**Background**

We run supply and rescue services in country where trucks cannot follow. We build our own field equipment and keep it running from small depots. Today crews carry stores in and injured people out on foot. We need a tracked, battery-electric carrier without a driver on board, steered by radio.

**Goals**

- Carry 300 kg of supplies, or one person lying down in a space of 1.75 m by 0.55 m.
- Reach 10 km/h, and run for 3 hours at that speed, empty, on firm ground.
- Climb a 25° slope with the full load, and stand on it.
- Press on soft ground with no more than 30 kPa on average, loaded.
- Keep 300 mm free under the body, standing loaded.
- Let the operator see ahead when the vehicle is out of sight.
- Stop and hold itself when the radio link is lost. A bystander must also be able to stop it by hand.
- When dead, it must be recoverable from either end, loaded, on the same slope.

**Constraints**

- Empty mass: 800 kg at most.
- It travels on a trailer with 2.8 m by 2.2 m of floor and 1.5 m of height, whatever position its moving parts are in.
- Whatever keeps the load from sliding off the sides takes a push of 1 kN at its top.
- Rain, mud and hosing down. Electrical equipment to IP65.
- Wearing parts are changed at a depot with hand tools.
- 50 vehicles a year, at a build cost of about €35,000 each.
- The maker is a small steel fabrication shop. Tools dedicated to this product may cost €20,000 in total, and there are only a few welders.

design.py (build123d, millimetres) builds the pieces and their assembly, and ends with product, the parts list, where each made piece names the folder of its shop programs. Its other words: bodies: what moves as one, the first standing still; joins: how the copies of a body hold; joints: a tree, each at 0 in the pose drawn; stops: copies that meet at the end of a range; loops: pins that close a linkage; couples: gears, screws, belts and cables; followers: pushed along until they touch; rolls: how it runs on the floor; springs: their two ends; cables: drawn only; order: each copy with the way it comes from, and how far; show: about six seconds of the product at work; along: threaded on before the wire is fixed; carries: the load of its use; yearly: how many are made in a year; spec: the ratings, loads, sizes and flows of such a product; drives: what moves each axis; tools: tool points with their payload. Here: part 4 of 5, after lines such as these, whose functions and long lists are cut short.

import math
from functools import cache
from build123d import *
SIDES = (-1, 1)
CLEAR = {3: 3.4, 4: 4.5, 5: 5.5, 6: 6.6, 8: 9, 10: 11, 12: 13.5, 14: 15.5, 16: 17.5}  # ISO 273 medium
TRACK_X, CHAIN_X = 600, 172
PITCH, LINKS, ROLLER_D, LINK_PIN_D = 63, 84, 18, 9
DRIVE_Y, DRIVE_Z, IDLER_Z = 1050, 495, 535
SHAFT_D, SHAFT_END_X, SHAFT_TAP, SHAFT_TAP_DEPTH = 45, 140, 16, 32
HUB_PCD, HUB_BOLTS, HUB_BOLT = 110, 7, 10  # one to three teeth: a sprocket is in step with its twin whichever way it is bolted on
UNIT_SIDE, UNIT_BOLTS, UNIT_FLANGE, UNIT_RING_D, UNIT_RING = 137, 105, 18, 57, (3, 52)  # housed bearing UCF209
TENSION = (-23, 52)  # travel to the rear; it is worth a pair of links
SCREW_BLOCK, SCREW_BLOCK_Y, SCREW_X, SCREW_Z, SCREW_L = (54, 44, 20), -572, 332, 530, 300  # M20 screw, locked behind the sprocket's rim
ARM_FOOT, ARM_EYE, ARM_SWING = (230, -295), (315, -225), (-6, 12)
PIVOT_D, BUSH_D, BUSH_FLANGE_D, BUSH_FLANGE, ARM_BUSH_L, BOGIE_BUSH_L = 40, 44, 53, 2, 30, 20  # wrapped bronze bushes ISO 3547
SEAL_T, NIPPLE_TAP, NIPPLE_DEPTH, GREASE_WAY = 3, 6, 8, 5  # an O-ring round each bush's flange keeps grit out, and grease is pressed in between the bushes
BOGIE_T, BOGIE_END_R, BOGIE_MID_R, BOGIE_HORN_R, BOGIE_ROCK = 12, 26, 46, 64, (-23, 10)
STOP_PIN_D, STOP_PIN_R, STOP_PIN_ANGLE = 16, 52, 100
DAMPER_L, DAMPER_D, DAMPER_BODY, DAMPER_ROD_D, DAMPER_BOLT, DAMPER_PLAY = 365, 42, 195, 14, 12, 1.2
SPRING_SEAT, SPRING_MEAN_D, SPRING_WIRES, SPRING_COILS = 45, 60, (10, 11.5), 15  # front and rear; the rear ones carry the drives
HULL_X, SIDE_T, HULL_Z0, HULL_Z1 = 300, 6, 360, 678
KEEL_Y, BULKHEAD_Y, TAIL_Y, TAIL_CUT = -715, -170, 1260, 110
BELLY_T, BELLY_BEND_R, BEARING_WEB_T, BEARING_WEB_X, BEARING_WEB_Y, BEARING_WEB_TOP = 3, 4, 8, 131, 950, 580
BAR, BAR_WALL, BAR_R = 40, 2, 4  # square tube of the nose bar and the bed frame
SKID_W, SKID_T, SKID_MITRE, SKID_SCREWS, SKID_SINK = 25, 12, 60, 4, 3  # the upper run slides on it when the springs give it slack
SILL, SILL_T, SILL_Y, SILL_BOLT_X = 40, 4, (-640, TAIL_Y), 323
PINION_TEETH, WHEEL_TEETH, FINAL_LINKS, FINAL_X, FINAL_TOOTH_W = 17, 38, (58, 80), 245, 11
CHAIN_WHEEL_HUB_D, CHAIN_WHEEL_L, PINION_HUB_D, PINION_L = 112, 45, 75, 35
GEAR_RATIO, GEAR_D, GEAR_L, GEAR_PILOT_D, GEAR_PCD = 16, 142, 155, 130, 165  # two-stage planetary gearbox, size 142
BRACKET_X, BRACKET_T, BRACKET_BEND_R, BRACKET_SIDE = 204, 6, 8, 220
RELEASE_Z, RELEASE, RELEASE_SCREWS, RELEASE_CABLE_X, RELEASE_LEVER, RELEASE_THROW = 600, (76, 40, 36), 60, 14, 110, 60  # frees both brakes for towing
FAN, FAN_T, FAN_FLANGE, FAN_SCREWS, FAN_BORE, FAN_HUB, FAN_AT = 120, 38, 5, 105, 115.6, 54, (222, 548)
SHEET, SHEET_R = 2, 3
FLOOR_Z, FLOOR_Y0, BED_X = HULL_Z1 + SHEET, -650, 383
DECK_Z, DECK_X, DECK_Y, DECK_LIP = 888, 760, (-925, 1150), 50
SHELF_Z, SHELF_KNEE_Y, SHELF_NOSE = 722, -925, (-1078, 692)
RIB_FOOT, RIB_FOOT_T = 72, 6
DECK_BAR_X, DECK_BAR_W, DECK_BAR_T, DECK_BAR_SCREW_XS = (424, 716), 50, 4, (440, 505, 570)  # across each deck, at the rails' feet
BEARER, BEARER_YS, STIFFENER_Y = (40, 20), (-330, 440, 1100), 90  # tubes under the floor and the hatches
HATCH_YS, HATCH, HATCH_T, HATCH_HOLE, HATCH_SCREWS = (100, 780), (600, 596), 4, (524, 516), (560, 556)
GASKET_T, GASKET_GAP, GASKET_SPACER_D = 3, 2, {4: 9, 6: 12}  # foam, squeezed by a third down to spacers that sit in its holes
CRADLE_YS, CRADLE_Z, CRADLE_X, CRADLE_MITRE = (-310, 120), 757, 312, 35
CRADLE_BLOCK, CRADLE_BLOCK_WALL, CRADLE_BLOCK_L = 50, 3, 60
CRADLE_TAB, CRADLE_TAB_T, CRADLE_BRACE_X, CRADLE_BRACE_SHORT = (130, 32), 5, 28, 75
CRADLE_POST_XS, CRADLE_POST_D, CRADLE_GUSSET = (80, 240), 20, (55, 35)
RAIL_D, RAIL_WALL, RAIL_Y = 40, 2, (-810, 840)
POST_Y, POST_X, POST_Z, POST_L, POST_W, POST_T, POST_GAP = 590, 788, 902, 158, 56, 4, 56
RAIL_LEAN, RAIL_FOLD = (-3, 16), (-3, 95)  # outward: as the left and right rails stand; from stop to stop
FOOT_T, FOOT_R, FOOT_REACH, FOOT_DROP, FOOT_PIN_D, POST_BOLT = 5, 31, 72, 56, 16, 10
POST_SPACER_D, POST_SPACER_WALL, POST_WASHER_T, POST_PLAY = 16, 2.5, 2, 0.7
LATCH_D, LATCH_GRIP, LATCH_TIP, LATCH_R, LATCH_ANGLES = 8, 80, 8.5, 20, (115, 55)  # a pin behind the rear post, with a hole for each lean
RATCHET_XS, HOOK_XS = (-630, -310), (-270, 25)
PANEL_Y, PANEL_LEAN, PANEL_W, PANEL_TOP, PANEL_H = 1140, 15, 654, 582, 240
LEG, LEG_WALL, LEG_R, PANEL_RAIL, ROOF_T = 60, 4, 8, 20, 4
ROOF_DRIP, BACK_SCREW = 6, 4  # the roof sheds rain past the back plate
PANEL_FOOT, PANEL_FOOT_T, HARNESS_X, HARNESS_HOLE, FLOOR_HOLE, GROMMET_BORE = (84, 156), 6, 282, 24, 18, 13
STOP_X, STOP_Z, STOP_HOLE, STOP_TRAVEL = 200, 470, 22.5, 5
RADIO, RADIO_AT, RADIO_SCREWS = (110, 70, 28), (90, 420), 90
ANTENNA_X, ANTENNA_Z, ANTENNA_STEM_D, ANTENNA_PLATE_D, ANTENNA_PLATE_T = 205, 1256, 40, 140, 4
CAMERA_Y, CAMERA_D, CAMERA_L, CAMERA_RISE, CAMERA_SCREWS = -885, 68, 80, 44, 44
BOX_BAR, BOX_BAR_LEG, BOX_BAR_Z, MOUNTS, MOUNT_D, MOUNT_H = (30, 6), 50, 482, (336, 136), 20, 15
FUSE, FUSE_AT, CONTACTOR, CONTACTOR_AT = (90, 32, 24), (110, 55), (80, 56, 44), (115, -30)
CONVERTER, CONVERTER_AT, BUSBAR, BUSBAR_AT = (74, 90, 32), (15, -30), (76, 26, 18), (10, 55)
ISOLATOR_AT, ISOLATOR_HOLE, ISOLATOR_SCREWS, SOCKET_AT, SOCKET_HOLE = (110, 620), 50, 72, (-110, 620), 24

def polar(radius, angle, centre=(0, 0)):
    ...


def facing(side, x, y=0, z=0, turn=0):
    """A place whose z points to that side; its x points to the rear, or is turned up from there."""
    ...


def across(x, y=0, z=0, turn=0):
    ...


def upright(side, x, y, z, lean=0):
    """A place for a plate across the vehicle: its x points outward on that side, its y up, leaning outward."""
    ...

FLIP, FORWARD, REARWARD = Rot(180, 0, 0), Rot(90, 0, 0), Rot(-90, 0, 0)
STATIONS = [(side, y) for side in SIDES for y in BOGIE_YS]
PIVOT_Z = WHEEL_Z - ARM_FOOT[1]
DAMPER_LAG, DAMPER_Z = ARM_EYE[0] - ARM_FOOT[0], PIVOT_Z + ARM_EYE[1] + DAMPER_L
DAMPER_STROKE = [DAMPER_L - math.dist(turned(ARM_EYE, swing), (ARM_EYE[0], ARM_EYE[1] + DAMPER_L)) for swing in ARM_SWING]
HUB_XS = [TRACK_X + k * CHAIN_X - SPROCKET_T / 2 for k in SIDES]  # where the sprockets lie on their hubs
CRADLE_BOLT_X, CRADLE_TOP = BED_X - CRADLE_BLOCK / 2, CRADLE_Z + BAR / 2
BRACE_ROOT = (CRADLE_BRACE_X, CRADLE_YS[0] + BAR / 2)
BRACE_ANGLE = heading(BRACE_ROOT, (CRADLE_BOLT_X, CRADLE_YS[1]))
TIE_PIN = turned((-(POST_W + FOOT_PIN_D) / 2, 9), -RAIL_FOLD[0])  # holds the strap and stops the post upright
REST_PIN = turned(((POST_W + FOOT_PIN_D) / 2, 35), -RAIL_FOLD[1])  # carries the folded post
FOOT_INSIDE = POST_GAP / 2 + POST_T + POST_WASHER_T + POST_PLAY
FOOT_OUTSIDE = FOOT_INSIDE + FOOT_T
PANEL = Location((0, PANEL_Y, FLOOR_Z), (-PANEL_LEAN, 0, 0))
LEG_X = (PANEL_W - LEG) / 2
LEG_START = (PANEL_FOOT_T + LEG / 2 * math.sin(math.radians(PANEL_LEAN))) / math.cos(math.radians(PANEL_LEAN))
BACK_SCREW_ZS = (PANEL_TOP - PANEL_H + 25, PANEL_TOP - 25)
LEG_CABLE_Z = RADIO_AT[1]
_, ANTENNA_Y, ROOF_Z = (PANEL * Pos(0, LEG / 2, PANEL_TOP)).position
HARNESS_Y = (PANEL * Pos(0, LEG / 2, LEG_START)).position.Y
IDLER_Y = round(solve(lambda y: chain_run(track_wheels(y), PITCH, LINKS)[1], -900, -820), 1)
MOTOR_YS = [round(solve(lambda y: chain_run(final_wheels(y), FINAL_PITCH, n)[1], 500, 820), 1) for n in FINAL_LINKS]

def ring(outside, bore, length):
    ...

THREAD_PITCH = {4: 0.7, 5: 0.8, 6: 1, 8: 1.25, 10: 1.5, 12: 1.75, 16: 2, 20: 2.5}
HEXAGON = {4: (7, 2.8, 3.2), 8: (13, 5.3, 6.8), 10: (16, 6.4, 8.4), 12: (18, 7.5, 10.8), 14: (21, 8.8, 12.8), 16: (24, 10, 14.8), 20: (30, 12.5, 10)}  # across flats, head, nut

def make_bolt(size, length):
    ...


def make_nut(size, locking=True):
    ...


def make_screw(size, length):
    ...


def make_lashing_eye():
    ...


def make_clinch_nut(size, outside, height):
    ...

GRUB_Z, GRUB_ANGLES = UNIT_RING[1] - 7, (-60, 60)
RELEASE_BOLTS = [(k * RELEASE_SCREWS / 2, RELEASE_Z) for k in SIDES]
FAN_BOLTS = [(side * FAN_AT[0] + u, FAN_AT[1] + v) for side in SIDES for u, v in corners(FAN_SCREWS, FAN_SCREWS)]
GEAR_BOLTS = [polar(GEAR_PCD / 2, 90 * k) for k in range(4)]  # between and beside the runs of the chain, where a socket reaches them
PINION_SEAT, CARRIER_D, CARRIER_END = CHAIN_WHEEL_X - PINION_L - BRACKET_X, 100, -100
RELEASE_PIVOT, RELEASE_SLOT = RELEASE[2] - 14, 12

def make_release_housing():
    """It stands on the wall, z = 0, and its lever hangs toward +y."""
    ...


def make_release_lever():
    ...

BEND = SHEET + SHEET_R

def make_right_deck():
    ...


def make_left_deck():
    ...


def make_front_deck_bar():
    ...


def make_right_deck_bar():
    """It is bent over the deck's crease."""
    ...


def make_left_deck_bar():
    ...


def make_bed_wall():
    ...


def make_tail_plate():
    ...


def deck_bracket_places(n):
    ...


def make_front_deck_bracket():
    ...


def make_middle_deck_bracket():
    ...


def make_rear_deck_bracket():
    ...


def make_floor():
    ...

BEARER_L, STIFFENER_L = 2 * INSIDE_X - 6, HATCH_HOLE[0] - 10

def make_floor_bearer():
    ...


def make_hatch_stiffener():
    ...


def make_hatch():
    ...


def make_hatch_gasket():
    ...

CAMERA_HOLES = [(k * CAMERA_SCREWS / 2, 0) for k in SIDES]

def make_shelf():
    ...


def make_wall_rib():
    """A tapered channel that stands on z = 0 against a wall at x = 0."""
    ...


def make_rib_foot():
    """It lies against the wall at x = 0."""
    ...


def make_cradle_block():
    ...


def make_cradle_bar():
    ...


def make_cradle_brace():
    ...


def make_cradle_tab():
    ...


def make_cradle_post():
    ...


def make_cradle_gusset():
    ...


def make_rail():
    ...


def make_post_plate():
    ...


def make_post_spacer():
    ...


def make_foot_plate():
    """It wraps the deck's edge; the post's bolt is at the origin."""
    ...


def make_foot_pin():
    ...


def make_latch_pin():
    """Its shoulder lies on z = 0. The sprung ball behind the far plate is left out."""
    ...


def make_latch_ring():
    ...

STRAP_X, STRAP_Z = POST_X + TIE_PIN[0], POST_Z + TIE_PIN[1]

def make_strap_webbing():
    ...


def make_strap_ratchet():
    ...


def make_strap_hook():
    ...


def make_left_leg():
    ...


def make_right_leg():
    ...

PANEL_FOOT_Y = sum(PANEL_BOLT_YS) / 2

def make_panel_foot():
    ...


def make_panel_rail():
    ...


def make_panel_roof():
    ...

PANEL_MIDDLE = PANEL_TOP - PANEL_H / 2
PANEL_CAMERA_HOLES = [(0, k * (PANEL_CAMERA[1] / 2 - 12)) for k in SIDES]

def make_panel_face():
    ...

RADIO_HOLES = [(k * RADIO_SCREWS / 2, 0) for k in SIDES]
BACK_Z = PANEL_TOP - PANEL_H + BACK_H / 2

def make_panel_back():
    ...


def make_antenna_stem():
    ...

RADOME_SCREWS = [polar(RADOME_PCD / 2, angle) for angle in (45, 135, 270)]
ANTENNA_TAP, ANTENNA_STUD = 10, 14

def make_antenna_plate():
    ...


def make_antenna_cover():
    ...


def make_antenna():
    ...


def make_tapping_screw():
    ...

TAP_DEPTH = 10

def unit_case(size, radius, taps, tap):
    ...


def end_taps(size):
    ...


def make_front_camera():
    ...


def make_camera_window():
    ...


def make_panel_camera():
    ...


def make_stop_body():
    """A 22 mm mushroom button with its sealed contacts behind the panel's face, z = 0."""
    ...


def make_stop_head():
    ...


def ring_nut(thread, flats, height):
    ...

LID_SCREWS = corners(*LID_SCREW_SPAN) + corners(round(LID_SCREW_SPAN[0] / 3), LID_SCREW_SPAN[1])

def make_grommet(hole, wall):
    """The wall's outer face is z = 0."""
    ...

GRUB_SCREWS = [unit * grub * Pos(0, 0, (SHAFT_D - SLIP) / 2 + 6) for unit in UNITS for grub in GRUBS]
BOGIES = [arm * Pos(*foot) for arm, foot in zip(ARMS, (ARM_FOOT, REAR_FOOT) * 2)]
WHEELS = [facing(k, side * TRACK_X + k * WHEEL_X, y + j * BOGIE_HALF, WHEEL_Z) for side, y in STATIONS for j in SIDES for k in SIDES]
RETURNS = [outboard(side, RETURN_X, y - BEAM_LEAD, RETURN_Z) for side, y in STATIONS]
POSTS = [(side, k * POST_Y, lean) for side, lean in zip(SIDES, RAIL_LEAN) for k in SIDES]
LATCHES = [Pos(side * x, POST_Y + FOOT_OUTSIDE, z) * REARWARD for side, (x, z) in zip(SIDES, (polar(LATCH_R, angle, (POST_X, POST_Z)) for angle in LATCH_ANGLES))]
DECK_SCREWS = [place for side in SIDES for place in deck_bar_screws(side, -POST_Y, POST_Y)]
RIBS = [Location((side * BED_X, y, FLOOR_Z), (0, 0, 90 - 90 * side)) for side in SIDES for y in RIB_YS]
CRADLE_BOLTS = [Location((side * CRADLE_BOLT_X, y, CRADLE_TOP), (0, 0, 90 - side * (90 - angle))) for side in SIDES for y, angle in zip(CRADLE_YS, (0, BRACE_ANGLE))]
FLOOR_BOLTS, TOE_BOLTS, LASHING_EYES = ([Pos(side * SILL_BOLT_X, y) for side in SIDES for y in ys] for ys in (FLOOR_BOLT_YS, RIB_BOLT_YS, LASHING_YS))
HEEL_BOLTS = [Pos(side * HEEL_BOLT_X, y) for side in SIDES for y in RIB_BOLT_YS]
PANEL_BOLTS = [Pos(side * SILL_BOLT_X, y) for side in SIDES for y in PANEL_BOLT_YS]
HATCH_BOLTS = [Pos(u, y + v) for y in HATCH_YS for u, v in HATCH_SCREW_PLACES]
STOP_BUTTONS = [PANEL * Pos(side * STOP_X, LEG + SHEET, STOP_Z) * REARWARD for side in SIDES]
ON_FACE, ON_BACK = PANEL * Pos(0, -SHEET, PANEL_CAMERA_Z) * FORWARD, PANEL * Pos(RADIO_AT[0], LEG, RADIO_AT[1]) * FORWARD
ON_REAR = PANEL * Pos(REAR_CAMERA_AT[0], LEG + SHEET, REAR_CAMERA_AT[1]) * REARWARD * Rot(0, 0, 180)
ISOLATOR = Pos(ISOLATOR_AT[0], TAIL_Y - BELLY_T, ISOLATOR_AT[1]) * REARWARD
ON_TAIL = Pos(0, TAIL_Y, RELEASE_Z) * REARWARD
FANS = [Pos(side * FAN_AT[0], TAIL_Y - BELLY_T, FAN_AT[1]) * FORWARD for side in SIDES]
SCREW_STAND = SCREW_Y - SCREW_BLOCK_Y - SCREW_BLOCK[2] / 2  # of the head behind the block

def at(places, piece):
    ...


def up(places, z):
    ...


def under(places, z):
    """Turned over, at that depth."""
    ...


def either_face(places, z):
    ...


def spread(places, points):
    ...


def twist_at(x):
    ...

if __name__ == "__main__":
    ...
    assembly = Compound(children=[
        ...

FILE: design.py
        *at([Pos(x, TAIL_Y - BELLY_T - FAN_FLANGE, z) * FORWARD for x, z in FAN_BOLTS], make_nut(4)),  # Fan nut
        ON_TAIL * make_release_housing(),  # Release housing-1
        ON_TAIL * make_release_lever(),  # Release lever-1
        *at([Pos(x, TAIL_Y - BELLY_T, z) * FORWARD for x, z in RELEASE_BOLTS], make_screw(5, 10)),  # Release screw, thread lock

        Pos(0, 0, HULL_Z1) * make_floor(),  # Floor-1

        *at([across(-BEARER_L / 2, y, HULL_Z1 - BEARER[1] / 2) for y in BEARER_YS], make_floor_bearer()),  # Floor bearer
        *at([across(side * (BED_X + SHEET / 2)) for side in SIDES], make_bed_wall()),  # Bed wall
        Pos() * make_left_deck(),  # Left deck-1
        Pos() * make_right_deck(),  # Right deck-1
        *at([upright(side, 0, DECK_Y[1] - BEND, 0) for side in SIDES], make_tail_plate()),  # Tail plate
        Pos() * make_shelf(),  # Shelf-1
        *at(RIBS, make_rib_foot()),  # Rib foot
        *at(up(RIBS, RIB_FOOT_T), make_wall_rib()),  # Wall rib
        *at(deck_bracket_places(0), make_front_deck_bracket()),  # Front deck bracket
        *at(deck_bracket_places(1), make_middle_deck_bracket()),  # Middle deck bracket
        *at(deck_bracket_places(2), make_rear_deck_bracket()),  # Rear deck bracket
        *at([Location((side * sum(DECK_BAR_X) / 2, -POST_Y, DECK_Z), (0, 0, 90 - 90 * side)) for side in SIDES], make_front_deck_bar()),  # Front deck bar
        Pos() * make_left_deck_bar(),  # Left deck bar-1
        Pos() * make_right_deck_bar(),  # Right deck bar-1
        *at(up(DECK_SCREWS, DECK_BAR_T), make_screw(8, 20)),  # Deck screw
        *at(under(DECK_SCREWS, SHEET), make_nut(8)),  # Deck nut
        *at(up(LASHING_EYES, FLOOR_Z), make_lashing_eye()),  # Lashing eye
        *at(up(TOE_BOLTS, FLOOR_Z + RIB_FOOT_T), make_screw(8, 25)),  # Floor screw
        *at(up(HEEL_BOLTS, FLOOR_Z + RIB_FOOT_T), make_screw(8, 20)),  # Heel screw, thread lock
        *at(under(FLOOR_BOLTS + PANEL_BOLTS, SILL_T - HULL_Z1), make_nut(8)),  # Sill nut
        *at(under(HATCH_BOLTS, -HULL_Z1), make_clinch_nut(6, 11, 4)),  # Hatch nut
        *at([Pos(0, y, FLOOR_Z) for y in HATCH_YS], make_hatch_gasket()),  # Hatch gasket
        *at(up(HATCH_BOLTS, FLOOR_Z), ring(GASKET_SPACER_D[6], CLEAR[6], GASKET_GAP)),  # Hatch spacer
        *at([Pos(0, y, FLOOR_Z + GASKET_GAP) for y in HATCH_YS], make_hatch()),  # Hatch
        *at([across(-STIFFENER_L / 2, y + k * STIFFENER_Y, FLOOR_Z + GASKET_GAP - BEARER[1] / 2) for y in HATCH_YS for k in SIDES], make_hatch_stiffener()),  # Hatch stiffener
        *at(up(HATCH_BOLTS, FLOOR_Z + GASKET_GAP + HATCH_T), make_screw(6, 16)),  # Hatch screw, thread lock
        *at([Pos(side * CRADLE_BOLT_X, y + CRADLE_BLOCK_L / 2, CRADLE_TOP - CRADLE_BLOCK / 2) * FORWARD for side in SIDES for y in CRADLE_YS], make_cradle_block()),  # Cradle block
        across(-CRADLE_X, CRADLE_YS[0], CRADLE_Z, 90) * make_cradle_bar(),  # Cradle bar-1
        *at([Plane((side * BRACE_ROOT[0], BRACE_ROOT[1], CRADLE_Z), x_dir=(*polar(1, 90 - side * (180 - BRACE_ANGLE)), 0), z_dir=(*polar(1, 90 - side * (90 - BRACE_ANGLE)), 0)).location for side in SIDES], make_cradle_brace()),  # Cradle brace
        *at(CRADLE_BOLTS, make_cradle_tab()),  # Cradle tab
        *at([Pos(side * x, CRADLE_YS[0], FLOOR_Z) for side in SIDES for x in CRADLE_POST_XS], make_cradle_post()),  # Cradle post
        *at([upright(side, x - CRADLE_POST_D / 2, CRADLE_YS[0], CRADLE_Z - BAR / 2) for side in SIDES for x in CRADLE_POST_XS], make_cradle_gusset()),  # Cradle gusset
        *at(up(CRADLE_BOLTS, CRADLE_TAB_T), make_screw(8, 20)),  # Cradle screw
        *at(under(CRADLE_BOLTS, CRADLE_BLOCK_WALL), make_nut(8)),  # Cradle nut
        Pos(0, CAMERA_Y, SHELF_Z) * make_front_camera(),  # Front camera-1
        Pos(0, CAMERA_Y + 18 - CAMERA_L, SHELF_Z + CAMERA_RISE) * FORWARD * make_camera_window(),  # Front camera window-1
        *at(under(spread([Pos(0, CAMERA_Y, SHELF_Z)], CAMERA_HOLES) + spread([ON_FACE], PANEL_CAMERA_HOLES) + spread([ON_BACK], RADIO_HOLES) + spread([ON_REAR], PANEL_CAMERA_HOLES), SHEET), make_screw(4, 10)),  # Device screw, thread lock

        *at([upright(side, POST_X, y + k * (FOOT_INSIDE + FOOT_T / 2), POST_Z) for side, y, _ in POSTS for k in SIDES], make_foot_plate()),  # Foot plate
        *at(spread([upright(side, POST_X, y, POST_Z) for side, y, _ in POSTS], (TIE_PIN, REST_PIN)), make_foot_pin()),  # Foot pin
        *at([upright(side, POST_X, y + k * (POST_GAP + POST_T) / 2, POST_Z, lean) for side, y, lean in POSTS for k in SIDES], make_post_plate()),  # Post plate
        *at([Pos(side * POST_X, y - POST_GAP / 2, POST_Z) * REARWARD for side, y, _ in POSTS], make_post_spacer()),  # Post spacer
        *at([Location((side * POST_X, RAIL_Y[0], POST_Z), (0, side * lean, 0)) * Pos(0, 0, POST_L) * REARWARD for side, lean in zip(SIDES, RAIL_LEAN)], make_rail()),  # Rail
        *at([Pos(side * POST_X, y - FOOT_OUTSIDE, POST_Z) * FORWARD for side, y, _ in POSTS], make_bolt(POST_BOLT, 100)),  # Post bolt
        *at([Pos(side * POST_X, y + FOOT_OUTSIDE, POST_Z) * REARWARD for side, y, _ in POSTS], make_nut(POST_BOLT)),  # Post nut
        *at(either_face([upright(side, POST_X, y, POST_Z) for side, y, _ in POSTS], FOOT_INSIDE - POST_WASHER_T), ring(20, 10.5, POST_WASHER_T)),  # Post washer
        *at(LATCHES, make_latch_pin()),  # Latch pin
        *at(LATCHES, make_latch_ring()),  # Latch ring
        *at([Pos(0, k * POST_Y, STRAP_Z) for k in SIDES], make_strap_webbing()),  # Strap webbing
        *at([Location((x, k * POST_Y, STRAP_Z), (twist_at(x), 0, 0)) for k, x in zip(SIDES, RATCHET_XS)], make_strap_ratchet()),  # Strap ratchet
        *at([Location((x, k * POST_Y, STRAP_Z), (twist_at(x), 0, 0)) for k, x in zip(SIDES, HOOK_XS)], make_strap_hook()),  # Strap hook

        *at([Location((side * LEG_X, PANEL_FOOT_Y, FLOOR_Z), (0, 0, 90 - 90 * side)) for side in SIDES], make_panel_foot()),  # Panel foot
        *at(up(PANEL_BOLTS, FLOOR_Z + PANEL_FOOT_T), make_bolt(8, 25)),  # Panel bolt
        PANEL * Location((-LEG_X, LEG / 2, LEG_START), (0, 0, 90)) * make_left_leg(),  # Left leg-1
        PANEL * Location((LEG_X, LEG / 2, LEG_START), (0, 0, 90)) * make_right_leg(),  # Right leg-1
        PANEL * across(LEG - PANEL_W / 2, LEG / 2, PANEL_TOP - PANEL_H + PANEL_RAIL / 2) * make_panel_rail(),  # Panel rail-1
        PANEL * Pos(0, (LEG + ROOF_DRIP) / 2, PANEL_TOP - ROOF_T) * make_panel_roof(),  # Panel roof-1
        *at([PANEL * facing(-1, LEG_X - LEG / 2, LEG / 2, LEG_CABLE_Z), PANEL * Pos(ANTENNA_X, LEG / 2, PANEL_TOP - ROOF_T) * FLIP], make_grommet(HARNESS_HOLE, LEG_WALL)),  # Panel grommet
        Pos(HARNESS_X, HARNESS_Y, FLOOR_Z) * make_grommet(FLOOR_HOLE, SHEET),  # Floor grommet-1
        PANEL * Pos(0, 0, PANEL_MIDDLE) * FORWARD * make_panel_face(),  # Panel face-1
        PANEL * Pos(0, LEG + SHEET, BACK_Z) * FORWARD * make_panel_back(),  # Panel back-1
        *at([PANEL * Pos(side * LEG_X, LEG + SHEET, z) * REARWARD for side in SIDES for z in BACK_SCREW_ZS], make_screw(BACK_SCREW, 10)),  # Back screw, thread lock
        *at([ON_FACE, ON_REAR], make_panel_camera()),  # Panel camera
        ON_BACK * unit_case(RADIO, 5, RADIO_HOLES, 4),  # Radio-1
        *at(STOP_BUTTONS, make_stop_body()),  # Emergency stop body
        *at(STOP_BUTTONS, make_stop_head()),  # Emergency stop head
        *at(up(STOP_BUTTONS, -SHEET), ring_nut(22, 28, 6)),  # Emergency stop nut
        Location((ANTENNA_X, ANTENNA_Y, ROOF_Z), (0, 0, 90)) * make_antenna_stem(),  # Antenna stem-1
        Pos(ANTENNA_X, ANTENNA_Y, ANTENNA_Z) * make_antenna_plate(),  # Antenna plate-1
        Pos(ANTENNA_X, ANTENNA_Y, ANTENNA_Z - ANTENNA_PLATE_T) * FLIP * make_nut(ANTENNA_TAP, False),  # Antenna nut-1
        Pos(ANTENNA_X, ANTENNA_Y, ANTENNA_Z) * make_antenna(),  # Antenna-1
        Pos(ANTENNA_X, ANTENNA_Y, ANTENNA_Z) * make_antenna_cover(),  # Antenna cover-1
        *at(under(spread([Pos(ANTENNA_X, ANTENNA_Y, ANTENNA_Z)], RADOME_SCREWS), ANTENNA_PLATE_T), make_tapping_screw()),  # Antenna cover screw
    ])


# The product

S235, S355, DC01, ALUMINIUM = "mild steel S235", "structural steel S355", "steel DC01", "aluminium 5052-H32"
OLIVE, GREEN, PALE, MOSS, GREY, ZINC = "#4a5238 paint", "#3f7553 paint", "#6f9870 paint", "#5c7753 paint", "#6b6c64 paint", "zinc steel"


def made(material, finish, *names):
    return {name: {"folder": name.lower().replace(" ", "_"), "material": material, "finish": finish} for name in names}


def standard(size, *names):
    """Button heads are stainless, the rest plated."""
    return {name: {"bought": size, "finish": "stainless" if "ISO7380" in size else ZINC} for name in names}


def bought(what, material, finish, grams, **more):
    return {"bought": what, "material": material, "finish": finish, "grams": grams, **more}


def thread(size, start, end, male=False, pitch=None):
    return {"male": male, "d": size, "pitch": pitch or THREAD_PITCH[size], "from": start, "to": end}


def shanked(size, length, grams):
    """A bolt that something turns on: its thread begins past the bearing."""
    return bought(f"hexagon bolt with shank, ISO 4014 M{size} x {length}, 10.9", "steel", ZINC, grams,
                  threads=[thread(size, [0, 0, 2 * size + 6 - length], [0, 0, -length], True)])


def sealing(size, length, grams):
    return bought(f"sealing button screw M{size} x {length}, with an O-ring sunk in its head", "stainless steel 304", "stainless", grams,
                  threads=[thread(size, [0, 0, 0], [0, 0, -length], True)])


def taps(points, size, depth=TAP_DEPTH):
    return [thread(size, [*point, 0], [*point, depth]) for point in points]


def fitting_threads(size, nut=0):
    return [thread(size, [0, 0, 0], [0, 0, -nut or -12], not nut, 1.5)]


GEARED_MOTOR = "geared motor: brushless 72 V 4 kW 3000 to 4500 rpm IP65 with Hall encoder and thermistor, spring brake 20 N m 12 V, planetary gearbox 16:1"
ROAD_WHEEL = "foam-filled ribbed wheel 240 x 72, six-ply, on a 4 inch rim, ball bearings, bore 20, 220 kg"
# Fitted 275 long, the springs carry the empty vehicle with 1.35 and 2.4 kN, a third of the way along the stroke
COIL_OVERS = [f"coil-over damper 397 long, stroke 100, rubber buffers, spring {rate} N/mm, free length 320" for rate in (30, 53)]
DAMPER_NAMES = ("Damper", "Rear damper")
FORK_NAMES = (("Arm cheek", "Bogie beam", "Bogie bolt", "Bogie nut"), ("Rear arm cheek", "Rear bogie beam", "Rear bogie bolt, thread lock", "Rear bogie nut"))
TAPER_WHEEL = "sprocket 12B-1, 38 teeth, with taper bush 2517 that clamps a keyed shaft of 45, slip torque 1100 N m"
LATCH_PIN = "detent pin 8 x 80 with ring, stainless, 30 kN double shear"
RELEASE_UNIT = "hand lever that springs back, with a hole for a line and a switch, for two Bowden cables, IP67"
HULL_FAN = "axial fan 120 x 120 x 38, 12 V 7 W, 185 m3/h, IP68"
RETURN_WHEEL = "polyurethane wheel 100 x 36, ball bearings, bore 12, 200 kg"
HOUSED_BEARING = "four-bolt flange ball bearing unit with triple-lip seals, UCF209 pattern, shaft 45, 31.8 kN"
IDLER_BEARING = "double-row angular contact ball bearing 3209-2RS, 45 x 85 x 30.2"
TRACK_CHAIN = "conveyor roller chain, pitch 63, 84 links, bolted pins, weldable tab on each link"
MOUNT = "rubber buffer mount 20 x 15 M6, stud and tapped hole"
STRAP = "ratchet strap, webbing 35 mm, 10 kN"
STOP_BUTTON = "emergency stop button 22 mm, 40 mm head, twist release, 2 NC 10 A in a sealed housing with sealed plugs, IP65 in front and behind"
ISOLATOR_SWITCH = "battery isolator switch 120 V DC 250 A, with a sealed cover and two cable glands over its studs, IP67"
CAMERA = "camera 12 V 3 W with infrared lighting, IP67"
CHARGING_SOCKET = "charging socket with cap, 2 shrouded poles and a pilot contact, 100 V 25 A, IP67"
VENT_PLUG = "pressure-equalising membrane vent M12 x 1.5 with locknut, IP67"
CABLE_GLAND = "long-thread nylon cable gland M12 x 1.5 with locknut, IP68"

PIECES = {
    **made(S355, OLIVE, "Left side plate", "Right side plate", "Bearing web", "Nose gusset", "Pivot tube", "Cross beam", "Stringer",
           "Damper lug", "Roller lug", "Screw block", "Clamp lug", "Slide plate", "Axle boss", "Upper nose rib", "Lower nose rib", "Outrigger", "Outrigger cap", "Battery clamp", "Nose tube"),
    **made("HDPE", "black plastic", "Skid"),
    **made("alloy steel 42CrMo4", OLIVE, "Pivot pin"),
    **made(S235, OLIVE, "Belly", "Left sill", "Right sill", "Motor bracket", "Battery tray", "Box bar", "Access cover", "Cable lug"),
    **made(S235, "#8f5f3d paint", "Nose bar"),
    **made(S355, GREY, "Arm cheek", "Arm web", "Arm boss", "Bogie stop pin", "Bogie beam", "Bogie boss", "Wheel axle"),
    **made("wear steel 450 HB", GREY, "Sprocket"),
    **made("steel C45", GREY, "Drive hub", "Idler hub"),
    **made(S235, GREY, "Clamp ring", "Bearing spacer", "Drive spacer", "Idler spacer"),
    **made("alloy steel 42CrMo4", "blackened steel", "Drive shaft", "Idler axle"),
    **made("steel C45", "blackened steel", "Bogie sleeve"),
    **made(S355, ZINC, "Pivot washer", "Shaft washer"),
    **made(S355, "#6d705a paint", "Slat"),
    **made("rubber NR", "#45443f rubber", "Track pad"),
    **made(DC01, GREEN, "Bed wall", "Left deck", "Right deck", "Tail plate", "Shelf"),
    **made(S355, GREEN, "Floor", "Wall rib", "Rib foot"),
    **made(ALUMINIUM, GREEN, "Hatch"),
    **made("aluminium 6063-T6", GREEN, "Hatch stiffener"),
    **made(S235, GREEN, "Floor bearer", "Front deck bracket", "Middle deck bracket", "Rear deck bracket", "Cradle block", "Rail"),
    **made(S355, PALE, "Foot pin"),
    **made(S235, PALE, "Cradle bar", "Cradle brace", "Cradle tab", "Cradle post", "Cradle gusset", "Foot plate", "Post plate", "Post spacer"),
    **made(S235, PALE, "Front deck bar", "Left deck bar", "Right deck bar"),
    **made(S235, MOSS, "Panel foot", "Left leg", "Right leg", "Panel rail", "Panel roof", "Panel face", "Panel back", "Antenna stem", "Antenna plate"),
    **made("PA12", MOSS, "Antenna cover"),
    **made(ALUMINIUM, "aluminium", "Heat plate", "Electronics box", "Box end", "Box rim", "Box lid"),
    **made("foam", "black rubber", "Hatch gasket", "Box gasket", "Battery mat"),  # closed-cell EPDM
    **made("FR4", "green plastic", "Control board"),
    **made(S355, GREY, "Rear arm cheek", "Rear bogie beam"),
    **standard("ISO4017 M8x16", "Clamp bolt, thread lock"), **standard("ISO4017 M8x25", "Panel bolt"),
    **standard("ISO4017 M10x20", "Wheel bolt, thread lock"), **standard("ISO4017 M10x30", "Sprocket bolt, thread lock"),
    **standard("ISO4017 M12x25", "Pivot bolt, thread lock", "Gearbox bolt, thread lock"), **standard("ISO4017 M12x40", "Slide bolt"),
    **standard("ISO4017 M12x75", "Roller bolt"), **standard("ISO4017 M14x45", "Bearing bolt"),
    **standard("ISO4017 M16x35", "Shaft bolt, thread lock"), **standard("ISO4017 M16x90", "Bogie bolt"), **standard("ISO4017 M20x300", "Tension screw"),
    **standard("ISO7040 M8", "Sill nut", "Cradle nut", "Deck nut"), **standard("ISO7040 M10", "Post nut"), **standard("ISO7040 M12", "Damper nut", "Roller nut", "Slide nut"),
    **standard("ISO7040 M14", "Bearing nut"), **standard("ISO7040 M16", "Bogie nut"), **standard("ISO4035 M20", "Tension lock nut"),
    **standard("ISO4017 M16x75", "Rear bogie bolt, thread lock"), **standard("ISO4032 M16", "Rear bogie nut"),  # short, as they lie between two tyres
    **standard("ISO7089 M12", "Gearbox washer", "Slide washer"), **standard("ISO4026 M8x6", "Bearing set screw, thread lock"),
    **standard("ISO10642 M5x16", "Skid screw, thread lock"), **standard("ISO7380 M4x16", "Fan screw"), **standard("ISO10511 M4", "Fan nut"),
    **standard("ISO7380 M3x6", "Board screw, thread lock"),
    **standard("ISO7380 M4x10", "Device screw, thread lock", "Back screw, thread lock"),
    **standard("ISO7380 M5x10", "Isolator screw, thread lock", "Release screw, thread lock"), **standard("ISO7380 M6x10", "Cover screw, thread lock"),
    **standard("ISO7380 M6x16", "Hatch screw, thread lock"), **standard("ISO7380 M6x20", "Controller screw, thread lock"),
    **standard("ISO7380 M8x20", "Cradle screw", "Deck screw", "Heel screw, thread lock"),
    **standard("ISO7380 M8x25", "Floor screw"), **standard("TAPPING 4.2x13", "Antenna cover screw"),
    **standard("CLINCH M4", "Lid nut"), **standard("CLINCH M6", "Hatch nut"), **standard("STANDOFF M3x10", "Standoff"),
    "Antenna nut": {"bought": "ISO4032 M10x1", "finish": "steel"},
    "Post bolt": shanked(POST_BOLT, 100, 71),
    "Damper bolt": shanked(DAMPER_BOLT, 75, 80),
    "Unit screw, thread lock": sealing(5, 10, 2),
    "Mount screw, thread lock": sealing(6, 8, 3),
    "Lid screw, thread lock": sealing(4, 12, 1.5),
    "Post washer": {"bought": "NYLON M10", "finish": "black plastic"},
    "Pivot seal": {"bought": "ORING 53x3", "material": "rubber NBR", "finish": "black rubber"},
    "Grease nipple": bought("grease nipple M6, DIN 71412 A, straight", "steel", ZINC, 3.1, threads=[thread(NIPPLE_TAP, [0, 0, 0], [0, 0, -5.5], True)]),
    "Latch pin": bought(LATCH_PIN, "stainless steel 304", "stainless", 38.7),
    "Latch ring": bought(LATCH_PIN, "stainless steel 304", "stainless", 1.45),
    "Hatch spacer": bought("spacer ring 6.6 x 12 x 2", "stainless steel 304", "stainless", 1.2),
    "Lid spacer": bought("spacer ring 4.5 x 9 x 2", "stainless steel 304", "stainless", 0.8),
    "Lashing eye": bought("long-shank eye bolt M8 x 25, eye as DIN 580, 140 kg", "steel", ZINC, 60, threads=[thread(8, [0, 0, 0], [0, 0, -25], True)]),
    "Wheel washer": bought("hardened heavy washer DIN 6340 M10, 28 x 4", "steel", ZINC, 16),
    "Key": bought("parallel key DIN6885 A 14 x 9 x 70, steel C45", "steel C45", "steel", 66),
    "Bush key": bought("parallel key DIN6885 A 14 x 9 x 40, steel C45", "steel C45", "steel", 37),
    "Circlip": bought("bore circlip DIN 472 85 x 3, groove 88.5 x 3.15", "spring steel", "blackened steel", 25, flexible=True),
    **{name: bought(f"wrapped flanged bush CuSn8 40 x 44 x {length} with grease pockets, flange 53 x 2", "phosphor bronze", "bronze", grams)
       for name, length, grams in (("Arm bush", ARM_BUSH_L, 80), ("Bogie bush", BOGIE_BUSH_L, 58))},
    "Road wheel tyre": bought(ROAD_WHEEL, "rubber", "#4b4c4e rubber", 1500),
    "Road wheel rim": bought(ROAD_WHEEL, "steel", "#77797a paint", 650),
    "Road wheel bearings": bought(ROAD_WHEEL, "bearing steel", "steel", 190),
    **{f"{name} body": bought(unit, "steel", "#3c3d3b paint", 1100) for name, unit in zip(DAMPER_NAMES, COIL_OVERS)},
    **{f"{name} rod": bought(unit, "steel", "steel", 700) for name, unit in zip(DAMPER_NAMES, COIL_OVERS)},
    **{f"{name} spring": bought(unit, "spring steel", GREY, grams) for name, unit, grams in zip(DAMPER_NAMES, COIL_OVERS, (1750, 2320))},
    "Return roller": bought(RETURN_WHEEL, "polyurethane", "#b0683a plastic", 600),
    "Return roller bearings": bought(RETURN_WHEEL, "bearing steel", "steel", 90),
    "Gearbox housing": bought(GEARED_MOTOR, "steel", "black paint", 11500, threads=taps(GEAR_BOLTS, 12, -22)),
    "Gearbox output": bought(GEARED_MOTOR, "steel", "steel", 4800, threads=[thread(12, [0, 0, PINION_SEAT + PINION_L - 0.5], [0, 0, PINION_SEAT + PINION_L - 25])]),
    "Motor stator": bought(GEARED_MOTOR, "aluminium", "grey paint", 11000),
    "Motor rotor": bought(GEARED_MOTOR, "steel", "steel", 6000),
    "Motor brake": bought(GEARED_MOTOR, "steel", "black paint", 4500),
    "Pinion": bought("sprocket 12B-1, 17 teeth, splined bore ISO 14 8 x 32 x 38", "steel C45", "steel", 1050),
    "Chain wheel": bought(TAPER_WHEEL, "steel C45", "steel", 4400),
    "Taper bush": bought(TAPER_WHEEL, "cast iron", "steel", 1200),
    "Release housing": bought(RELEASE_UNIT, "aluminium", "black paint", 260, threads=taps([(x, 0) for x, _ in RELEASE_BOLTS], 5)),
    "Release lever": bought(RELEASE_UNIT, "steel", "red paint", 170),
    "Fan frame": bought(HULL_FAN, "PBT-GF30", "black plastic", 180),
    "Fan rotor": bought(HULL_FAN, "PBT-GF30", "black plastic", 124),
    **{f"{name} final chain": bought(f"roller chain 12B-1, simplex, {links} pitches", "steel", "steel", 23 * links)
       for name, links in zip(("Left", "Right"), FINAL_LINKS)},
    "Bearing housing": bought(HOUSED_BEARING, "cast iron", "green paint", 1900),
    "Bearing insert": bought(HOUSED_BEARING, "bearing steel", "steel", 330,
                             threads=[thread(8, [*polar(SHAFT_D / 2, angle), GRUB_Z], [*polar(UNIT_RING_D / 2, angle), GRUB_Z]) for angle in GRUB_ANGLES]),
    "Idler bearing outer ring": bought(IDLER_BEARING, "bearing steel", "steel", 400),
    "Idler bearing inner ring": bought(IDLER_BEARING, "bearing steel", "steel", 240),
    **{f"{hand} track chain": bought(f"{TRACK_CHAIN}, {hand.lower()}", S355, "#6f6b5c paint", 18000) for hand in ("Left-hand", "Right-hand")},
    "Motor controller": bought("brushless motor controller 72 V, 80 A lasting, 200 A peak, regenerating, isolated serial link, fan output, power leads moulded in, signal plugs sealed, IP66", "aluminium", "black paint", 2300),
    "Battery": bought("lithium battery pack 72 V 120 Ah, 8640 Wh, 180 A, with protection board (BMS), thermistors, touch-safe plugs and a charge port with pilot and fuse 30 A, IP67",
                      "aluminium", "#2e3438 paint", 50000),
    "Mount stud": bought(MOUNT, "steel", ZINC, 7, threads=[thread(6, [0, 0, 0], [0, 0, -10], True)]),
    "Mount rubber": bought(MOUNT, "rubber", "black rubber", 4),
    "Mount nut": bought(MOUNT, "steel", ZINC, 6, threads=[thread(6, [0, 0, MOUNT_H], [0, 0, MOUNT_H - 8])]),
    **{f"{hand} cable entry": bought("snap-in membrane grommet for seven cables, IP65", "rubber", "black rubber", 45) for hand in ("Left", "Right")},
    "Box vent": bought(VENT_PLUG, "PA6", "grey plastic", 3, threads=fitting_threads(12)),
    "Box vent nut": bought(VENT_PLUG, "PA6", "grey plastic", 1, threads=fitting_threads(12, 5)),
    "Panel grommet": bought("cable grommet for a hole of 24 in a wall of 4, bore 13", "rubber", "black rubber", 3),
    "Floor grommet": bought("cable grommet for a hole of 18 in a wall of 2, bore 13", "rubber", "black rubber", 2),
    "Main fuse": bought("slow bolt-down fuse 175 A 125 V DC in its holder", "PA6", "red plastic", 160, threads=taps(end_taps(FUSE), 5)),
    "Contactor": bought("sealed contactor 100 V 300 A, coil 12 V 4 W, with a timed precharge relay fed with its coil", "PA6", "black plastic", 450, threads=taps(end_taps(CONTACTOR), 5)),
    "Converter": bought("isolated DC converter 72 V to 12 V 10 A, wide input, with a fuse in its plus lead", "aluminium", "aluminium", 330, threads=taps(end_taps(CONVERTER), 5)),
    "Minus busbar": bought("insulated busbar 300 A with three M8 studs", "PA6", "black plastic", 130, threads=taps(end_taps(BUSBAR), 5)),
    "Isolator": bought(ISOLATOR_SWITCH, "PA6", "black plastic", 330, threads=taps([(k * ISOLATOR_SCREWS / 2, 0) for k in SIDES], 5, -TAP_DEPTH)),
    "Isolator knob": bought(ISOLATOR_SWITCH, "PA6", "red plastic", 20),
    "Charging socket": bought(CHARGING_SOCKET, "PA6", "black plastic", 35, threads=fitting_threads(SOCKET_HOLE)),
    "Charging socket nut": bought(CHARGING_SOCKET, "PA6", "black plastic", 3, threads=fitting_threads(SOCKET_HOLE, 5)),
    "Cable gland": bought(CABLE_GLAND, "PA6", "black plastic", 4, threads=fitting_threads(12)),
    "Cable gland nut": bought(CABLE_GLAND, "PA6", "black plastic", 1, threads=fitting_threads(12, 5)),
    "Front camera": bought(CAMERA, "aluminium", "white paint", 380, threads=taps(CAMERA_HOLES, 4)),
    "Front camera window": bought(CAMERA, "glass", "black plastic", 25),
    "Panel camera": bought("camera 12 V 2 W with lamp in a bezel, IP67", "zinc", "chrome", 260, threads=taps(PANEL_CAMERA_HOLES, 4)),
    "Radio": bought("radio receiver and video transmitter for three cameras, 12 V 8 W, two servo outputs, two watchdog relays 10 A, coaxial antenna socket, IP67",
                    "aluminium", "black paint", 240, threads=taps(RADIO_HOLES, 4)),
    "Antenna": bought("helical antenna 2.4 GHz with M10 stud and coaxial lead", "ABS", "black plastic", 45,
                      threads=[thread(ANTENNA_TAP, [0, 0, 0], [0, 0, -ANTENNA_STUD], True, 1)]),
    "Emergency stop body": bought(STOP_BUTTON, "PA6", "yellow plastic", 35, threads=fitting_threads(22)),
    "Emergency stop head": bought(STOP_BUTTON, "PA6", "red plastic", 14),
    "Emergency stop nut": bought(STOP_BUTTON, "PA6", "grey plastic", 4, threads=fitting_threads(22, 6)),
    "Strap webbing": bought(STRAP, "fabric", "#4d473e fabric", 110),
    "Strap ratchet": bought(STRAP, "steel", ZINC, 420),
    "Strap hook": bought(STRAP, "steel", ZINC, 70),
}

LEFT, RIGHT, FRONT, REAR, DOWN, UP = [-1, 0, 0], [1, 0, 0], [0, -1, 0], [0, 1, 0], [0, 0, -1], [0, 0, 1]
OVER_REAR_PIN = [0, *polar(1, 8)]
HANDS = list(enumerate(zip(("left", "right"), SIDES)))
STATION_NAMES = [f"{hand} {end}" for hand in ("left", "right") for end in ("front", "rear")]
SIDE_PLATES, DECKS, SILLS, LEGS, FINAL_CHAINS = ([f"{hand} {name}-1" for hand in ("Left", "Right")] for name in ("side plate", "deck", "sill", "leg", "final chain"))
DECK_BRACKETS = [f"{place} deck bracket" for place in ("Front", "Middle", "Rear")]
BODIES, JOINS, JOINTS, STOPS, LOOPS, COUPLES, FOLLOWERS, SPRINGS, DRIVES = {"frame": []}, [], [], [], [], [], [], [], []


def locked(name):
    return f"{name}, thread lock"


def one(name, k=0):
    return f"{name}-{k + 1}"


def lot(name, count, k=0):
    """The k-th run of that many copies."""
    return [one(name, k * count + j) for j in range(count)]


def each(k, *names):
    return [one(name, k) for name in names]


def join(how, first, *others):
    JOINS.extend([first, other, how] for other in others)


def joint(name, kind, on, copies, point, axis=RIGHT, **more):
    """A body and the joint that it moves on, both of that name."""
    BODIES[name] = copies
    JOINTS.append({"name": name, "type": kind, "on": on, "moves": name, "at": list(point), "axis": axis, **more})


def stop(name, value, *between):
    STOPS.append({"joint": name, "at": value, "between": list(between)})


def sprocket_copies(n):
    return each(n, "Sprocket", "Clamp ring") + lot(locked("Sprocket bolt"), HUB_BOLTS, n)


def damper_copies(n):
    """Body, rod and spring of a station."""
    return each(n // 2, *(f"{DAMPER_NAMES[n % 2]} {name}" for name in ("body", "rod", "spring")))


def fork_copies(n):
    """Cheeks, stop pins, beam, bolt and nut of a station."""
    cheek, *others = FORK_NAMES[n % 2]
    pins = [one("Bogie stop pin", n)] + [one("Bogie stop pin", len(STATIONS) + n // 2)] * (n % 2)
    return lot(cheek, 2, n // 2), pins, *each(n // 2, *others)


def track_chain(k, j):
    return one(("Left-hand", "Right-hand")[j] + " track chain", k)

for k, (hand, side) in HANDS:
    drive, output, rotor, slide, screw, nut = (f"{hand} {name}" for name in ("drive", "gearbox output", "rotor", "tensioner", "tension screw", "lock nut"))
    turning = each(k, "Drive shaft", "Chain wheel", "Taper bush", "Bush key", "Bearing spacer", "Drive spacer", "Shaft washer", locked("Shaft bolt"))
    turning += lot("Key", 2, k) + lot("Bearing insert", 2, k) + lot(locked("Bearing set screw"), 4, k) + lot("Drive hub", 2, k)
    joint(drive, "hinge", "frame", turning + sprocket_copies(2 * k) + sprocket_copies(2 * k + 1), (side * HULL_X, DRIVE_Y, DRIVE_Z))
    joint(output, "hinge", "frame", each(k, "Gearbox output", "Pinion") + each(4 + k, "Pivot washer", locked("Pivot bolt")), (side * BRACKET_X, MOTOR_YS[k], DRIVE_Z))
    joint(rotor, "hinge", "frame", each(k, "Motor rotor"), (0, MOTOR_YS[k], DRIVE_Z))
    COUPLES.append({"follows": output, "drive": drive, "between": each(k, "Pinion", "Chain wheel"), "belt": FINAL_CHAINS[k]})
    COUPLES.append({"follows": rotor, "drive": output, "ratio": GEAR_RATIO, "between": each(k, "Motor rotor", "Gearbox output"), "unit": True})
    join("clamp", *each(k, "Taper bush", "Drive shaft"))
    # 12.7 N m, 25 at peak, through 16:1 and 38:17 at 90 %: full torque to 6.7 km/h, and 10 km/h at 4500 rpm in a weakened field.
    DRIVES.append({"joint": drive, "by": each(k, "Motor stator", "Motor rotor"), "rated": 400, "peak": 800, "speed": 756, "brake": True})
    joint(f"{hand} fan", "hinge", "frame", each(k, "Fan rotor"), FANS[k].position, REAR)

    # The screw runs from the slide's front stop until it leaves its block; the nut backs off as far as the head
    turns = [360 * travel / THREAD_PITCH[20] for travel in (TENSION[0], SCREW_L - SCREW_STAND + SCREW_BLOCK[2] / 2, SCREW_STAND - HEXAGON[20][2])]
    joint(screw, "screw", "frame", each(k, "Tension screw"), (side * SCREW_X, SCREW_BLOCK_Y, SCREW_Z), REAR, pitch=THREAD_PITCH[20],
          range=turns[:2], after={nut: turns[2]}, comes_out=True, holds_by=each(k, "Tension lock nut", "Screw block"))
    joint(nut, "screw", screw, each(k, "Tension lock nut"), (side * SCREW_X, SCREW_BLOCK_Y, SCREW_Z), REAR, pitch=THREAD_PITCH[20],
          range=[0, turns[2]], holds_by=each(k, "Tension lock nut", "Screw block"))
    stop(nut, turns[2], *each(k, "Tension lock nut", "Tension screw"))
    sliding = each(k, "Slide plate", "Axle boss", "Idler axle", "Idler spacer") + each(2 + k, "Shaft washer", locked("Shaft bolt"))
    sliding += lot("Idler bearing inner ring", 2, k) + lot("Slide bolt", 4, k) + lot("Slide washer", 4, k) + lot("Slide nut", 4, k)
    # The track's pull keeps the slide on its screw. Its four nuts are eased to set it, and have no joints of their own
    joint(slide, "slide", "frame", sliding, (side * HULL_X, IDLER_Y, IDLER_Z), REAR, range=list(TENSION), holds_by=[one("Slide plate", k), SIDE_PLATES[k]])
    FOLLOWERS.append({"joint": slide, "between": each(k, "Axle boss", "Tension screw"), "toward": 1})
    for travel in TENSION:
        stop(slide, travel, one("Slide bolt", 4 * k), SIDE_PLATES[k])
    join("weld", *each(k, "Slide plate", "Axle boss"))
    join("press", *each(k, "Axle boss", "Idler axle"))
    for j, place in enumerate(("inner", "outer")):
        n, idler = 2 * k + j, f"{hand} {place} idler"
        joint(idler, "hinge", slide, each(n, "Idler hub", "Idler bearing outer ring", "Circlip") + sprocket_copies(4 + n), (side * HUB_XS[j], IDLER_Y, IDLER_Z))
        join("press", *each(n, "Idler hub", "Idler bearing outer ring"))
        COUPLES.append({"follows": idler, "drive": drive, "between": [one("Sprocket", 4 + n), one("Sprocket", n)], "belt": track_chain(k, int(j == k))})
    for slat, pad in zip(lot("Slat", LINKS, k), lot("Track pad", LINKS, k)):
        join("weld", slat, track_chain(k, 0), track_chain(k, 1))
        join("glue", slat, pad)

    # The rail swings freely on nylon washers; its pin bears 1 kN on the tube, and is drawn to fold it
    rail, latch, swing, draw = f"{hand} rail", f"{hand} latch", [fold - RAIL_LEAN[k] for fold in RAIL_FOLD], LATCH_GRIP + LATCH_TIP
    joint(latch, "slide", "frame", each(k, "Latch pin", "Latch ring"), LATCHES[k].position, REAR, range=[0, draw], loose=True)
    joint(rail, "hinge", "frame", each(k, "Rail") + lot("Post plate", 4, k) + lot("Post spacer", 2, k), (side * POST_X, 0, POST_Z), [0, side, 0], range=swing,
          holds_by=[one("Latch pin", k), one("Post plate", 4 * k + 3)])
    for j, angle in enumerate(swing):
        stop(rail, angle, one("Post plate", 4 * k), one("Foot pin", 4 * k + j))
    join("weld", one("Rail", k), *lot("Post plate", 4, k))
    join("weld", DECKS[k], *lot("Foot plate", 4, k), *each(k, "Bed wall", "Tail plate"))
    join("weld", one("Bed wall", k), "Floor-1", "Shelf-1", one("Tail plate", k), *lot("Wall rib", 3, k), *lot("Rib foot", 3, k), *lot("Cradle block", 2, k))
    for n in range(3 * k, 3 * k + 3):
        join("weld", one("Rib foot", n), "Floor-1", one("Wall rib", n))
        join("weld", one("Outrigger cap", n), SILLS[k], one("Outrigger", n))
    join("weld", one("Hatch", k), *lot("Hatch stiffener", 2, k))
    for bracket in each(k, *DECK_BRACKETS):
        join("weld", bracket, one("Bed wall", k), DECKS[k])

    join("weld", SIDE_PLATES[k], "Belly-1", "Nose tube-1", "Nose bar-1", SILLS[k], *lot("Pivot tube", 2), *lot("Cross beam", 2),
         *lot("Box bar", 2), *lot("Outrigger", 3, k), *lot("Cable lug", 3, k), *each(k, "Screw block", "Motor bracket", "Clamp lug", "Upper nose rib", "Lower nose rib"))
    join("weld", SILLS[k], *lot("Outrigger", 3, k))
    join("weld", one("Upper nose rib", k), one("Outrigger", 3 * k))
    join("weld", one("Lower nose rib", k), "Pivot tube-1")
    join("weld", one("Nose gusset", k), "Nose tube-1", "Nose bar-1")
    join("weld", one("Stringer", k), *lot("Cross beam", 2))
    join("weld", "Cradle bar-1", one("Cradle tab", 2 * k), one("Cradle brace", k), *lot("Cradle post", 2, k), *lot("Cradle gusset", 2, k))
    join("weld", one("Cradle brace", k), one("Cradle tab", 2 * k + 1))
    join("weld", LEGS[k], one("Panel foot", k), "Panel rail-1", "Panel roof-1", "Panel face-1")
    join("weld", one("Box end", k), "Electronics box-1", "Box rim-1")
    join("snap", one("Box end", k), f"{hand.capitalize()} cable entry-1")
    joint(f"{hand} stop button", "slide", "frame", each(k, "Emergency stop head"), STOP_BUTTONS[k].position, list(-Plane(STOP_BUTTONS[k]).z_dir), range=[0, STOP_TRAVEL],
          holds_by=each(k, "Emergency stop head", "Emergency stop body"))

for n, (station, (side, y)) in enumerate(zip(STATION_NAMES, STATIONS)):
    arm, bogie, damper, rod = (f"{station} {name}" for name in ("arm", "bogie", "damper", "damper rod"))
    x, eye_y, (tube, piston, spring) = side * TRACK_X, y + DAMPER_LAG, damper_copies(n)
    cheeks, stop_pins, beam, bolt, nut = fork_copies(n)
    swinging = cheeks + lot("Arm bush", 2, n) + each(n, "Arm web", "Arm boss") + stop_pins + [one("Bogie sleeve", n), bolt, nut]
    swinging += [one("Grease nipple", n), *lot("Pivot seal", 2, n)]
    # Arm and bogie follow uneven ground, and the track bends with them: the arm drops to its rebound stop over a hollow
    joint(arm, "hinge", "frame", swinging + each(2 * n + 1, "Damper bolt", "Damper nut"), (x, y - ARM_FOOT[0], PIVOT_Z), range=list(ARM_SWING))
    rocking = [beam, one("Bogie boss", n)] + lot("Bogie bush", 2, n) + lot("Wheel axle", 2, n) + [one("Grease nipple", 4 + n), *lot("Pivot seal", 2, 4 + n)]
    rocking += lot("Road wheel bearings", 4, n) + lot("Wheel washer", 4, n) + lot(locked("Wheel bolt"), 4, n)
    joint(bogie, "hinge", arm, rocking, BOGIES[n].position, range=list(BOGIE_ROCK), holds_by="load")
    joint(damper, "hinge", "frame", [tube, spring], (x, eye_y, DAMPER_Z))
    joint(rod, "slide", damper, [piston], (x, eye_y, DAMPER_Z - DAMPER_BODY), UP, range=DAMPER_STROKE)
    joint(f"{station} return roller", "hinge", "frame", each(n, "Return roller"), RETURNS[n].position)
    LOOPS.append({"between": [rod, arm], "at": [x, eye_y, DAMPER_Z - DAMPER_L], "axis": RIGHT})
    # The spring's lower seat is on the damper's rod, which the arm carries
    SPRINGS.append({"copy": spring, "from": [damper, [x, eye_y, DAMPER_Z - SPRING_SEAT]], "to": [arm, [x, eye_y, DAMPER_Z - DAMPER_L + SPRING_SEAT]]})
    for angle in ARM_SWING:
        stop(arm, angle, piston, tube)
    for angle, stop_pin in zip(BOGIE_ROCK, (stop_pins[0], stop_pins[-1])):
        stop(bogie, angle, beam, stop_pin)
    for j in range(4):
        joint(f"{station} road wheel {j + 1}", "hinge", bogie, each(4 * n + j, "Road wheel tyre", "Road wheel rim"), WHEELS[4 * n + j].position)
    for cheek in cheeks:
        join("weld", cheek, *each(n, "Arm web", "Arm boss"), *stop_pins)
    join("weld", beam, one("Bogie boss", n), *lot("Wheel axle", 2, n))
    join("press", one("Arm boss", n), *lot("Arm bush", 2, n))
    join("press", one("Bogie boss", n), *lot("Bogie bush", 2, n))
    join("weld", one("Pivot tube", n % 2), one("Pivot pin", n))
    join("weld", one("Cross beam", n % 2), *lot("Damper lug", 2, n), *lot("Roller lug", 2, n))
    join("weld", one("Post spacer", n), *lot("Post plate", 2, n))
    for foot in lot("Foot plate", 2, n):
        join("weld", foot, *lot("Foot pin", 2, n))
    join("weld", one("Stringer", n // 2), *lot("Damper lug", 2, n))
    join("tie", one("Strap webbing", n % 2), one("Foot pin", 2 * n))  # each strap is two lengths, looped round the pins and joined by its ratchet

join("weld", "Belly-1", *lot("Bearing web", 2), "Battery tray-1")
join("weld", "Floor-1", "Shelf-1", *lot("Floor bearer", len(BEARER_YS)))
join("glue", "Battery tray-1", "Battery mat-1")
join("weld", "Antenna stem-1", "Panel roof-1", "Antenna plate-1")
join("weld", "Antenna plate-1", "Antenna nut-1")
join("weld", "Panel face-1", "Panel roof-1", "Panel rail-1")
join("snap", LEGS[1], "Panel grommet-1")
join("snap", "Panel roof-1", "Panel grommet-2")
join("snap", "Floor-1", "Floor grommet-1")
join("press", "Floor-1", *lot("Hatch nut", len(HATCH_BOLTS)))
join("press", "Electronics box-1", *lot("Standoff", 4))
join("press", "Box rim-1", *lot("Lid nut", len(LID_SCREWS)))
join("weld", "Box rim-1", "Electronics box-1")
join("glue", "Box rim-1", "Box gasket-1")
joint("brake release", "hinge", "frame", ["Release lever-1"], (0, TAIL_Y + RELEASE_PIVOT, RELEASE_Z), range=[0, RELEASE_THROW], holds_by=["Release lever-1", "Release housing-1"])
joint("isolator knob", "hinge", "frame", ["Isolator knob-1"], ISOLATOR.position, REAR, range=[0, 90], holds_by=["Isolator knob-1", "Isolator-1"])


# Order of assembly

def put(copies, way=None, travel=60, **more):
    return {"put": [copies] if isinstance(copies, str) else copies, **({"from": list(way), "travel": travel} if way else {}), **more}


def built(name, steps, way=None, travel=60, **more):
    """Built aside, then put in as one."""
    return [{"group": name, "steps": steps}, put("@" + name, way, travel, **more)]


def ways(side):
    """Outboard and inboard."""
    return [side, 0, 0], [-side, 0, 0]


def frame_steps():
    steps = [put("Belly-1"), put([*lot("Bearing web", 2), "Battery tray-1"], UP, 350), put(SIDE_PLATES[0], LEFT),
             put(["Nose tube-1", "Nose bar-1"], FRONT, 200), put(lot("Box bar", 2), UP, 250),
             put(SIDE_PLATES[1], RIGHT), put(lot("Pivot tube", 2) + lot("Cross beam", 2), RIGHT, 1200),
             put(lot("Nose gusset", 2) + lot("Motor bracket", 2) + lot("Clamp lug", 2), UP, 350),
             put(lot("Stringer", 2) + lot("Roller lug", 8), UP), put(lot("Damper lug", 8), DOWN, 100)]
    for k, (_, side) in HANDS:
        out = ways(side)[0]
        steps += [put([SILLS[k], *each(k, "Screw block", "Lower nose rib"), *lot("Pivot pin", 2, k)], out, 100), put(lot("Outrigger", 3, k), out, 100),
                  put(one("Upper nose rib", k), out, 100), put(lot("Cable lug", 3, k) + lot("Outrigger cap", 3, k), UP, 100)]
    return steps + [put(lot("Skid", 2), UP), put(lot(locked("Skid screw"), 2 * SKID_SCREWS), UP)]


def seal_steps(n, way):
    return [put(one("Pivot seal", 2 * n), LEFT, 20), put(one("Pivot seal", 2 * n + 1), RIGHT, 20), put(one("Grease nipple", n), way, 30)]


def suspension_steps(n):
    out, back = ways(STATIONS[n][0])
    (cheeks, stop_pins, beam, bolt, nut), bushes, station = fork_copies(n), lot("Arm bush", 2, n), STATION_NAMES[n]
    bogie = [put(beam), put([one("Bogie boss", n), *lot("Wheel axle", 2, n)], RIGHT, 150),
             put(one("Bogie bush", 2 * n), LEFT), put(one("Bogie bush", 2 * n + 1), RIGHT),
             put(one("Bogie sleeve", n), RIGHT), *seal_steps(4 + n, DOWN)]
    arm = [put(cheeks[0]), put(each(n, "Arm boss", "Arm web") + stop_pins, RIGHT, 80), put(cheeks[1], RIGHT), put(bushes[0], LEFT), put(bushes[1], RIGHT),
           *seal_steps(n, UP), *built(f"{station} bogie", bogie, [0, *polar(1, STOP_PIN_ANGLE + 180)], 150), put(bolt, RIGHT, 100), put(nut, LEFT)]
    steps = [*built(f"{station} arm", arm, out, 300), put(one("Pivot washer", n), out), put(one(locked("Pivot bolt"), n), out),
             put(damper_copies(n), (REAR, OVER_REAR_PIN)[n % 2], 100), put(lot("Damper bolt", 2, n), out, 100), put(lot("Damper nut", 2, n), back),
             put(each(n, "Return roller", "Return roller bearings"), UP, 100), put(one("Roller bolt", n), out, 100), put(one("Roller nut", n), back, 30)]
    for j in range(4):
        way = (LEFT, RIGHT)[j % 2]
        steps += [put(each(4 * n + j, "Road wheel tyre", "Road wheel rim", "Road wheel bearings"), way, 100),
                  put(one("Wheel washer", 4 * n + j), way), put(one(locked("Wheel bolt"), 4 * n + j), way)]
    return steps


def sprocket_steps(n, out):
    return [put(one("Sprocket", n), out), put(one("Clamp ring", n), out), put(lot(locked("Sprocket bolt"), HUB_BOLTS, n), out)]


def bearing_steps(n, side, travel):
    bolts = {"path": [[side * 85, 0, 0], [0, 0, 300]]} if n % 2 == 0 else {"way": ways(side)[0]}
    return [put(each(n, "Bearing housing", "Bearing insert"), ways(side)[0], travel), put(lot("Bearing bolt", 4, n), **bolts),
            put(lot("Bearing nut", 4, n), path=[[-side * 23, 0, 0], [0, 0, 300]])]


def drive_steps(k, hand, side):
    out, back = ways(side)
    shaft = each(k, "Drive shaft", "Bush key")
    steps = [*bearing_steps(2 * k, side, 60), *built(f"{hand} shaft", [put(shaft[0]), put(shaft[1], REAR)], out, 700),
             put(each(k, "Chain wheel", "Taper bush"), UP, 320, aside={copy: [side * 150, 0, 0] for copy in shaft}),
             put(one("Bearing spacer", k), out, 560), *bearing_steps(2 * k + 1, side, 520),
             *(put(one(locked("Bearing set screw"), n), Plane(GRUB_SCREWS[n]).z_dir, 15) for n in range(4 * k, 4 * k + 4)),
             put(each(k, "Gearbox housing", "Gearbox output", "Motor stator", "Motor rotor", "Motor brake"), path=[[-side * 50, 0, 0], [0, 0, 320]]),
             put(lot("Gearbox washer", 4, k), out, 120), put(lot(locked("Gearbox bolt"), 4, k), out, 120), put(one("Pinion", k), out, 120),
             put(one("Pivot washer", 4 + k), out), put(one(locked("Pivot bolt"), 4 + k), out, 100),
             put(FINAL_CHAINS[k], in_place="wound"), put(one("Access cover", k), out), put(lot(locked("Cover screw"), 4, k), out)]
    for j in range(2):
        n = 2 * k + j
        steps += [put(one("Drive spacer", k), out, 500)] * j + [put(one("Key", n), REAR)]
        steps += built(f"drive sprocket {n + 1}", [put(one("Drive hub", n)), *sprocket_steps(n, out)], out, 500)
    steps += [put(one("Shaft washer", k), out), put(one(locked("Shaft bolt"), k), out),
              *built(f"{hand} slide", [put(one("Slide plate", k)), put(one("Axle boss", k), out), put(one("Idler axle", k), out, 150)], out),
              put(lot("Slide bolt", 4, k), out), put(lot("Slide washer", 4, k), back, 25), put(lot("Slide nut", 4, k), back, 25),
              *built(f"{hand} tension screw", [put(one("Tension screw", k)), put(one("Tension lock nut", k), FRONT, SCREW_L)],
                     path=[[0, SCREW_L - 20, 0], [side * 100, 0, 0], [0, -100, 0], [side * 450, 0, 0]])]
    for j in range(2):
        n = 2 * k + j
        hub = [put(one("Idler hub", n)), put(each(n, "Idler bearing outer ring", "Idler bearing inner ring"), back),
               put(one("Circlip", n), back), *sprocket_steps(4 + n, out)]
        steps += [put(one("Idler spacer", k), out, 400)] * j + built(f"idler {n + 1}", hub, out, 450)
    # Each track is welded and padded flat on the bench, then wrapped and closed by two bolted pins; it is drawn as a loop throughout
    track = [put(track_chain(k, 0)), put(lot("Slat", LINKS, k), RIGHT, 400), put(track_chain(k, 1), RIGHT, 100), put(lot("Track pad", LINKS, k), RIGHT, 400)]
    return steps + [put(one("Shaft washer", 2 + k), out), put(one(locked("Shaft bolt"), 2 + k), out), *built(f"{hand} track", track, in_place="wound")]
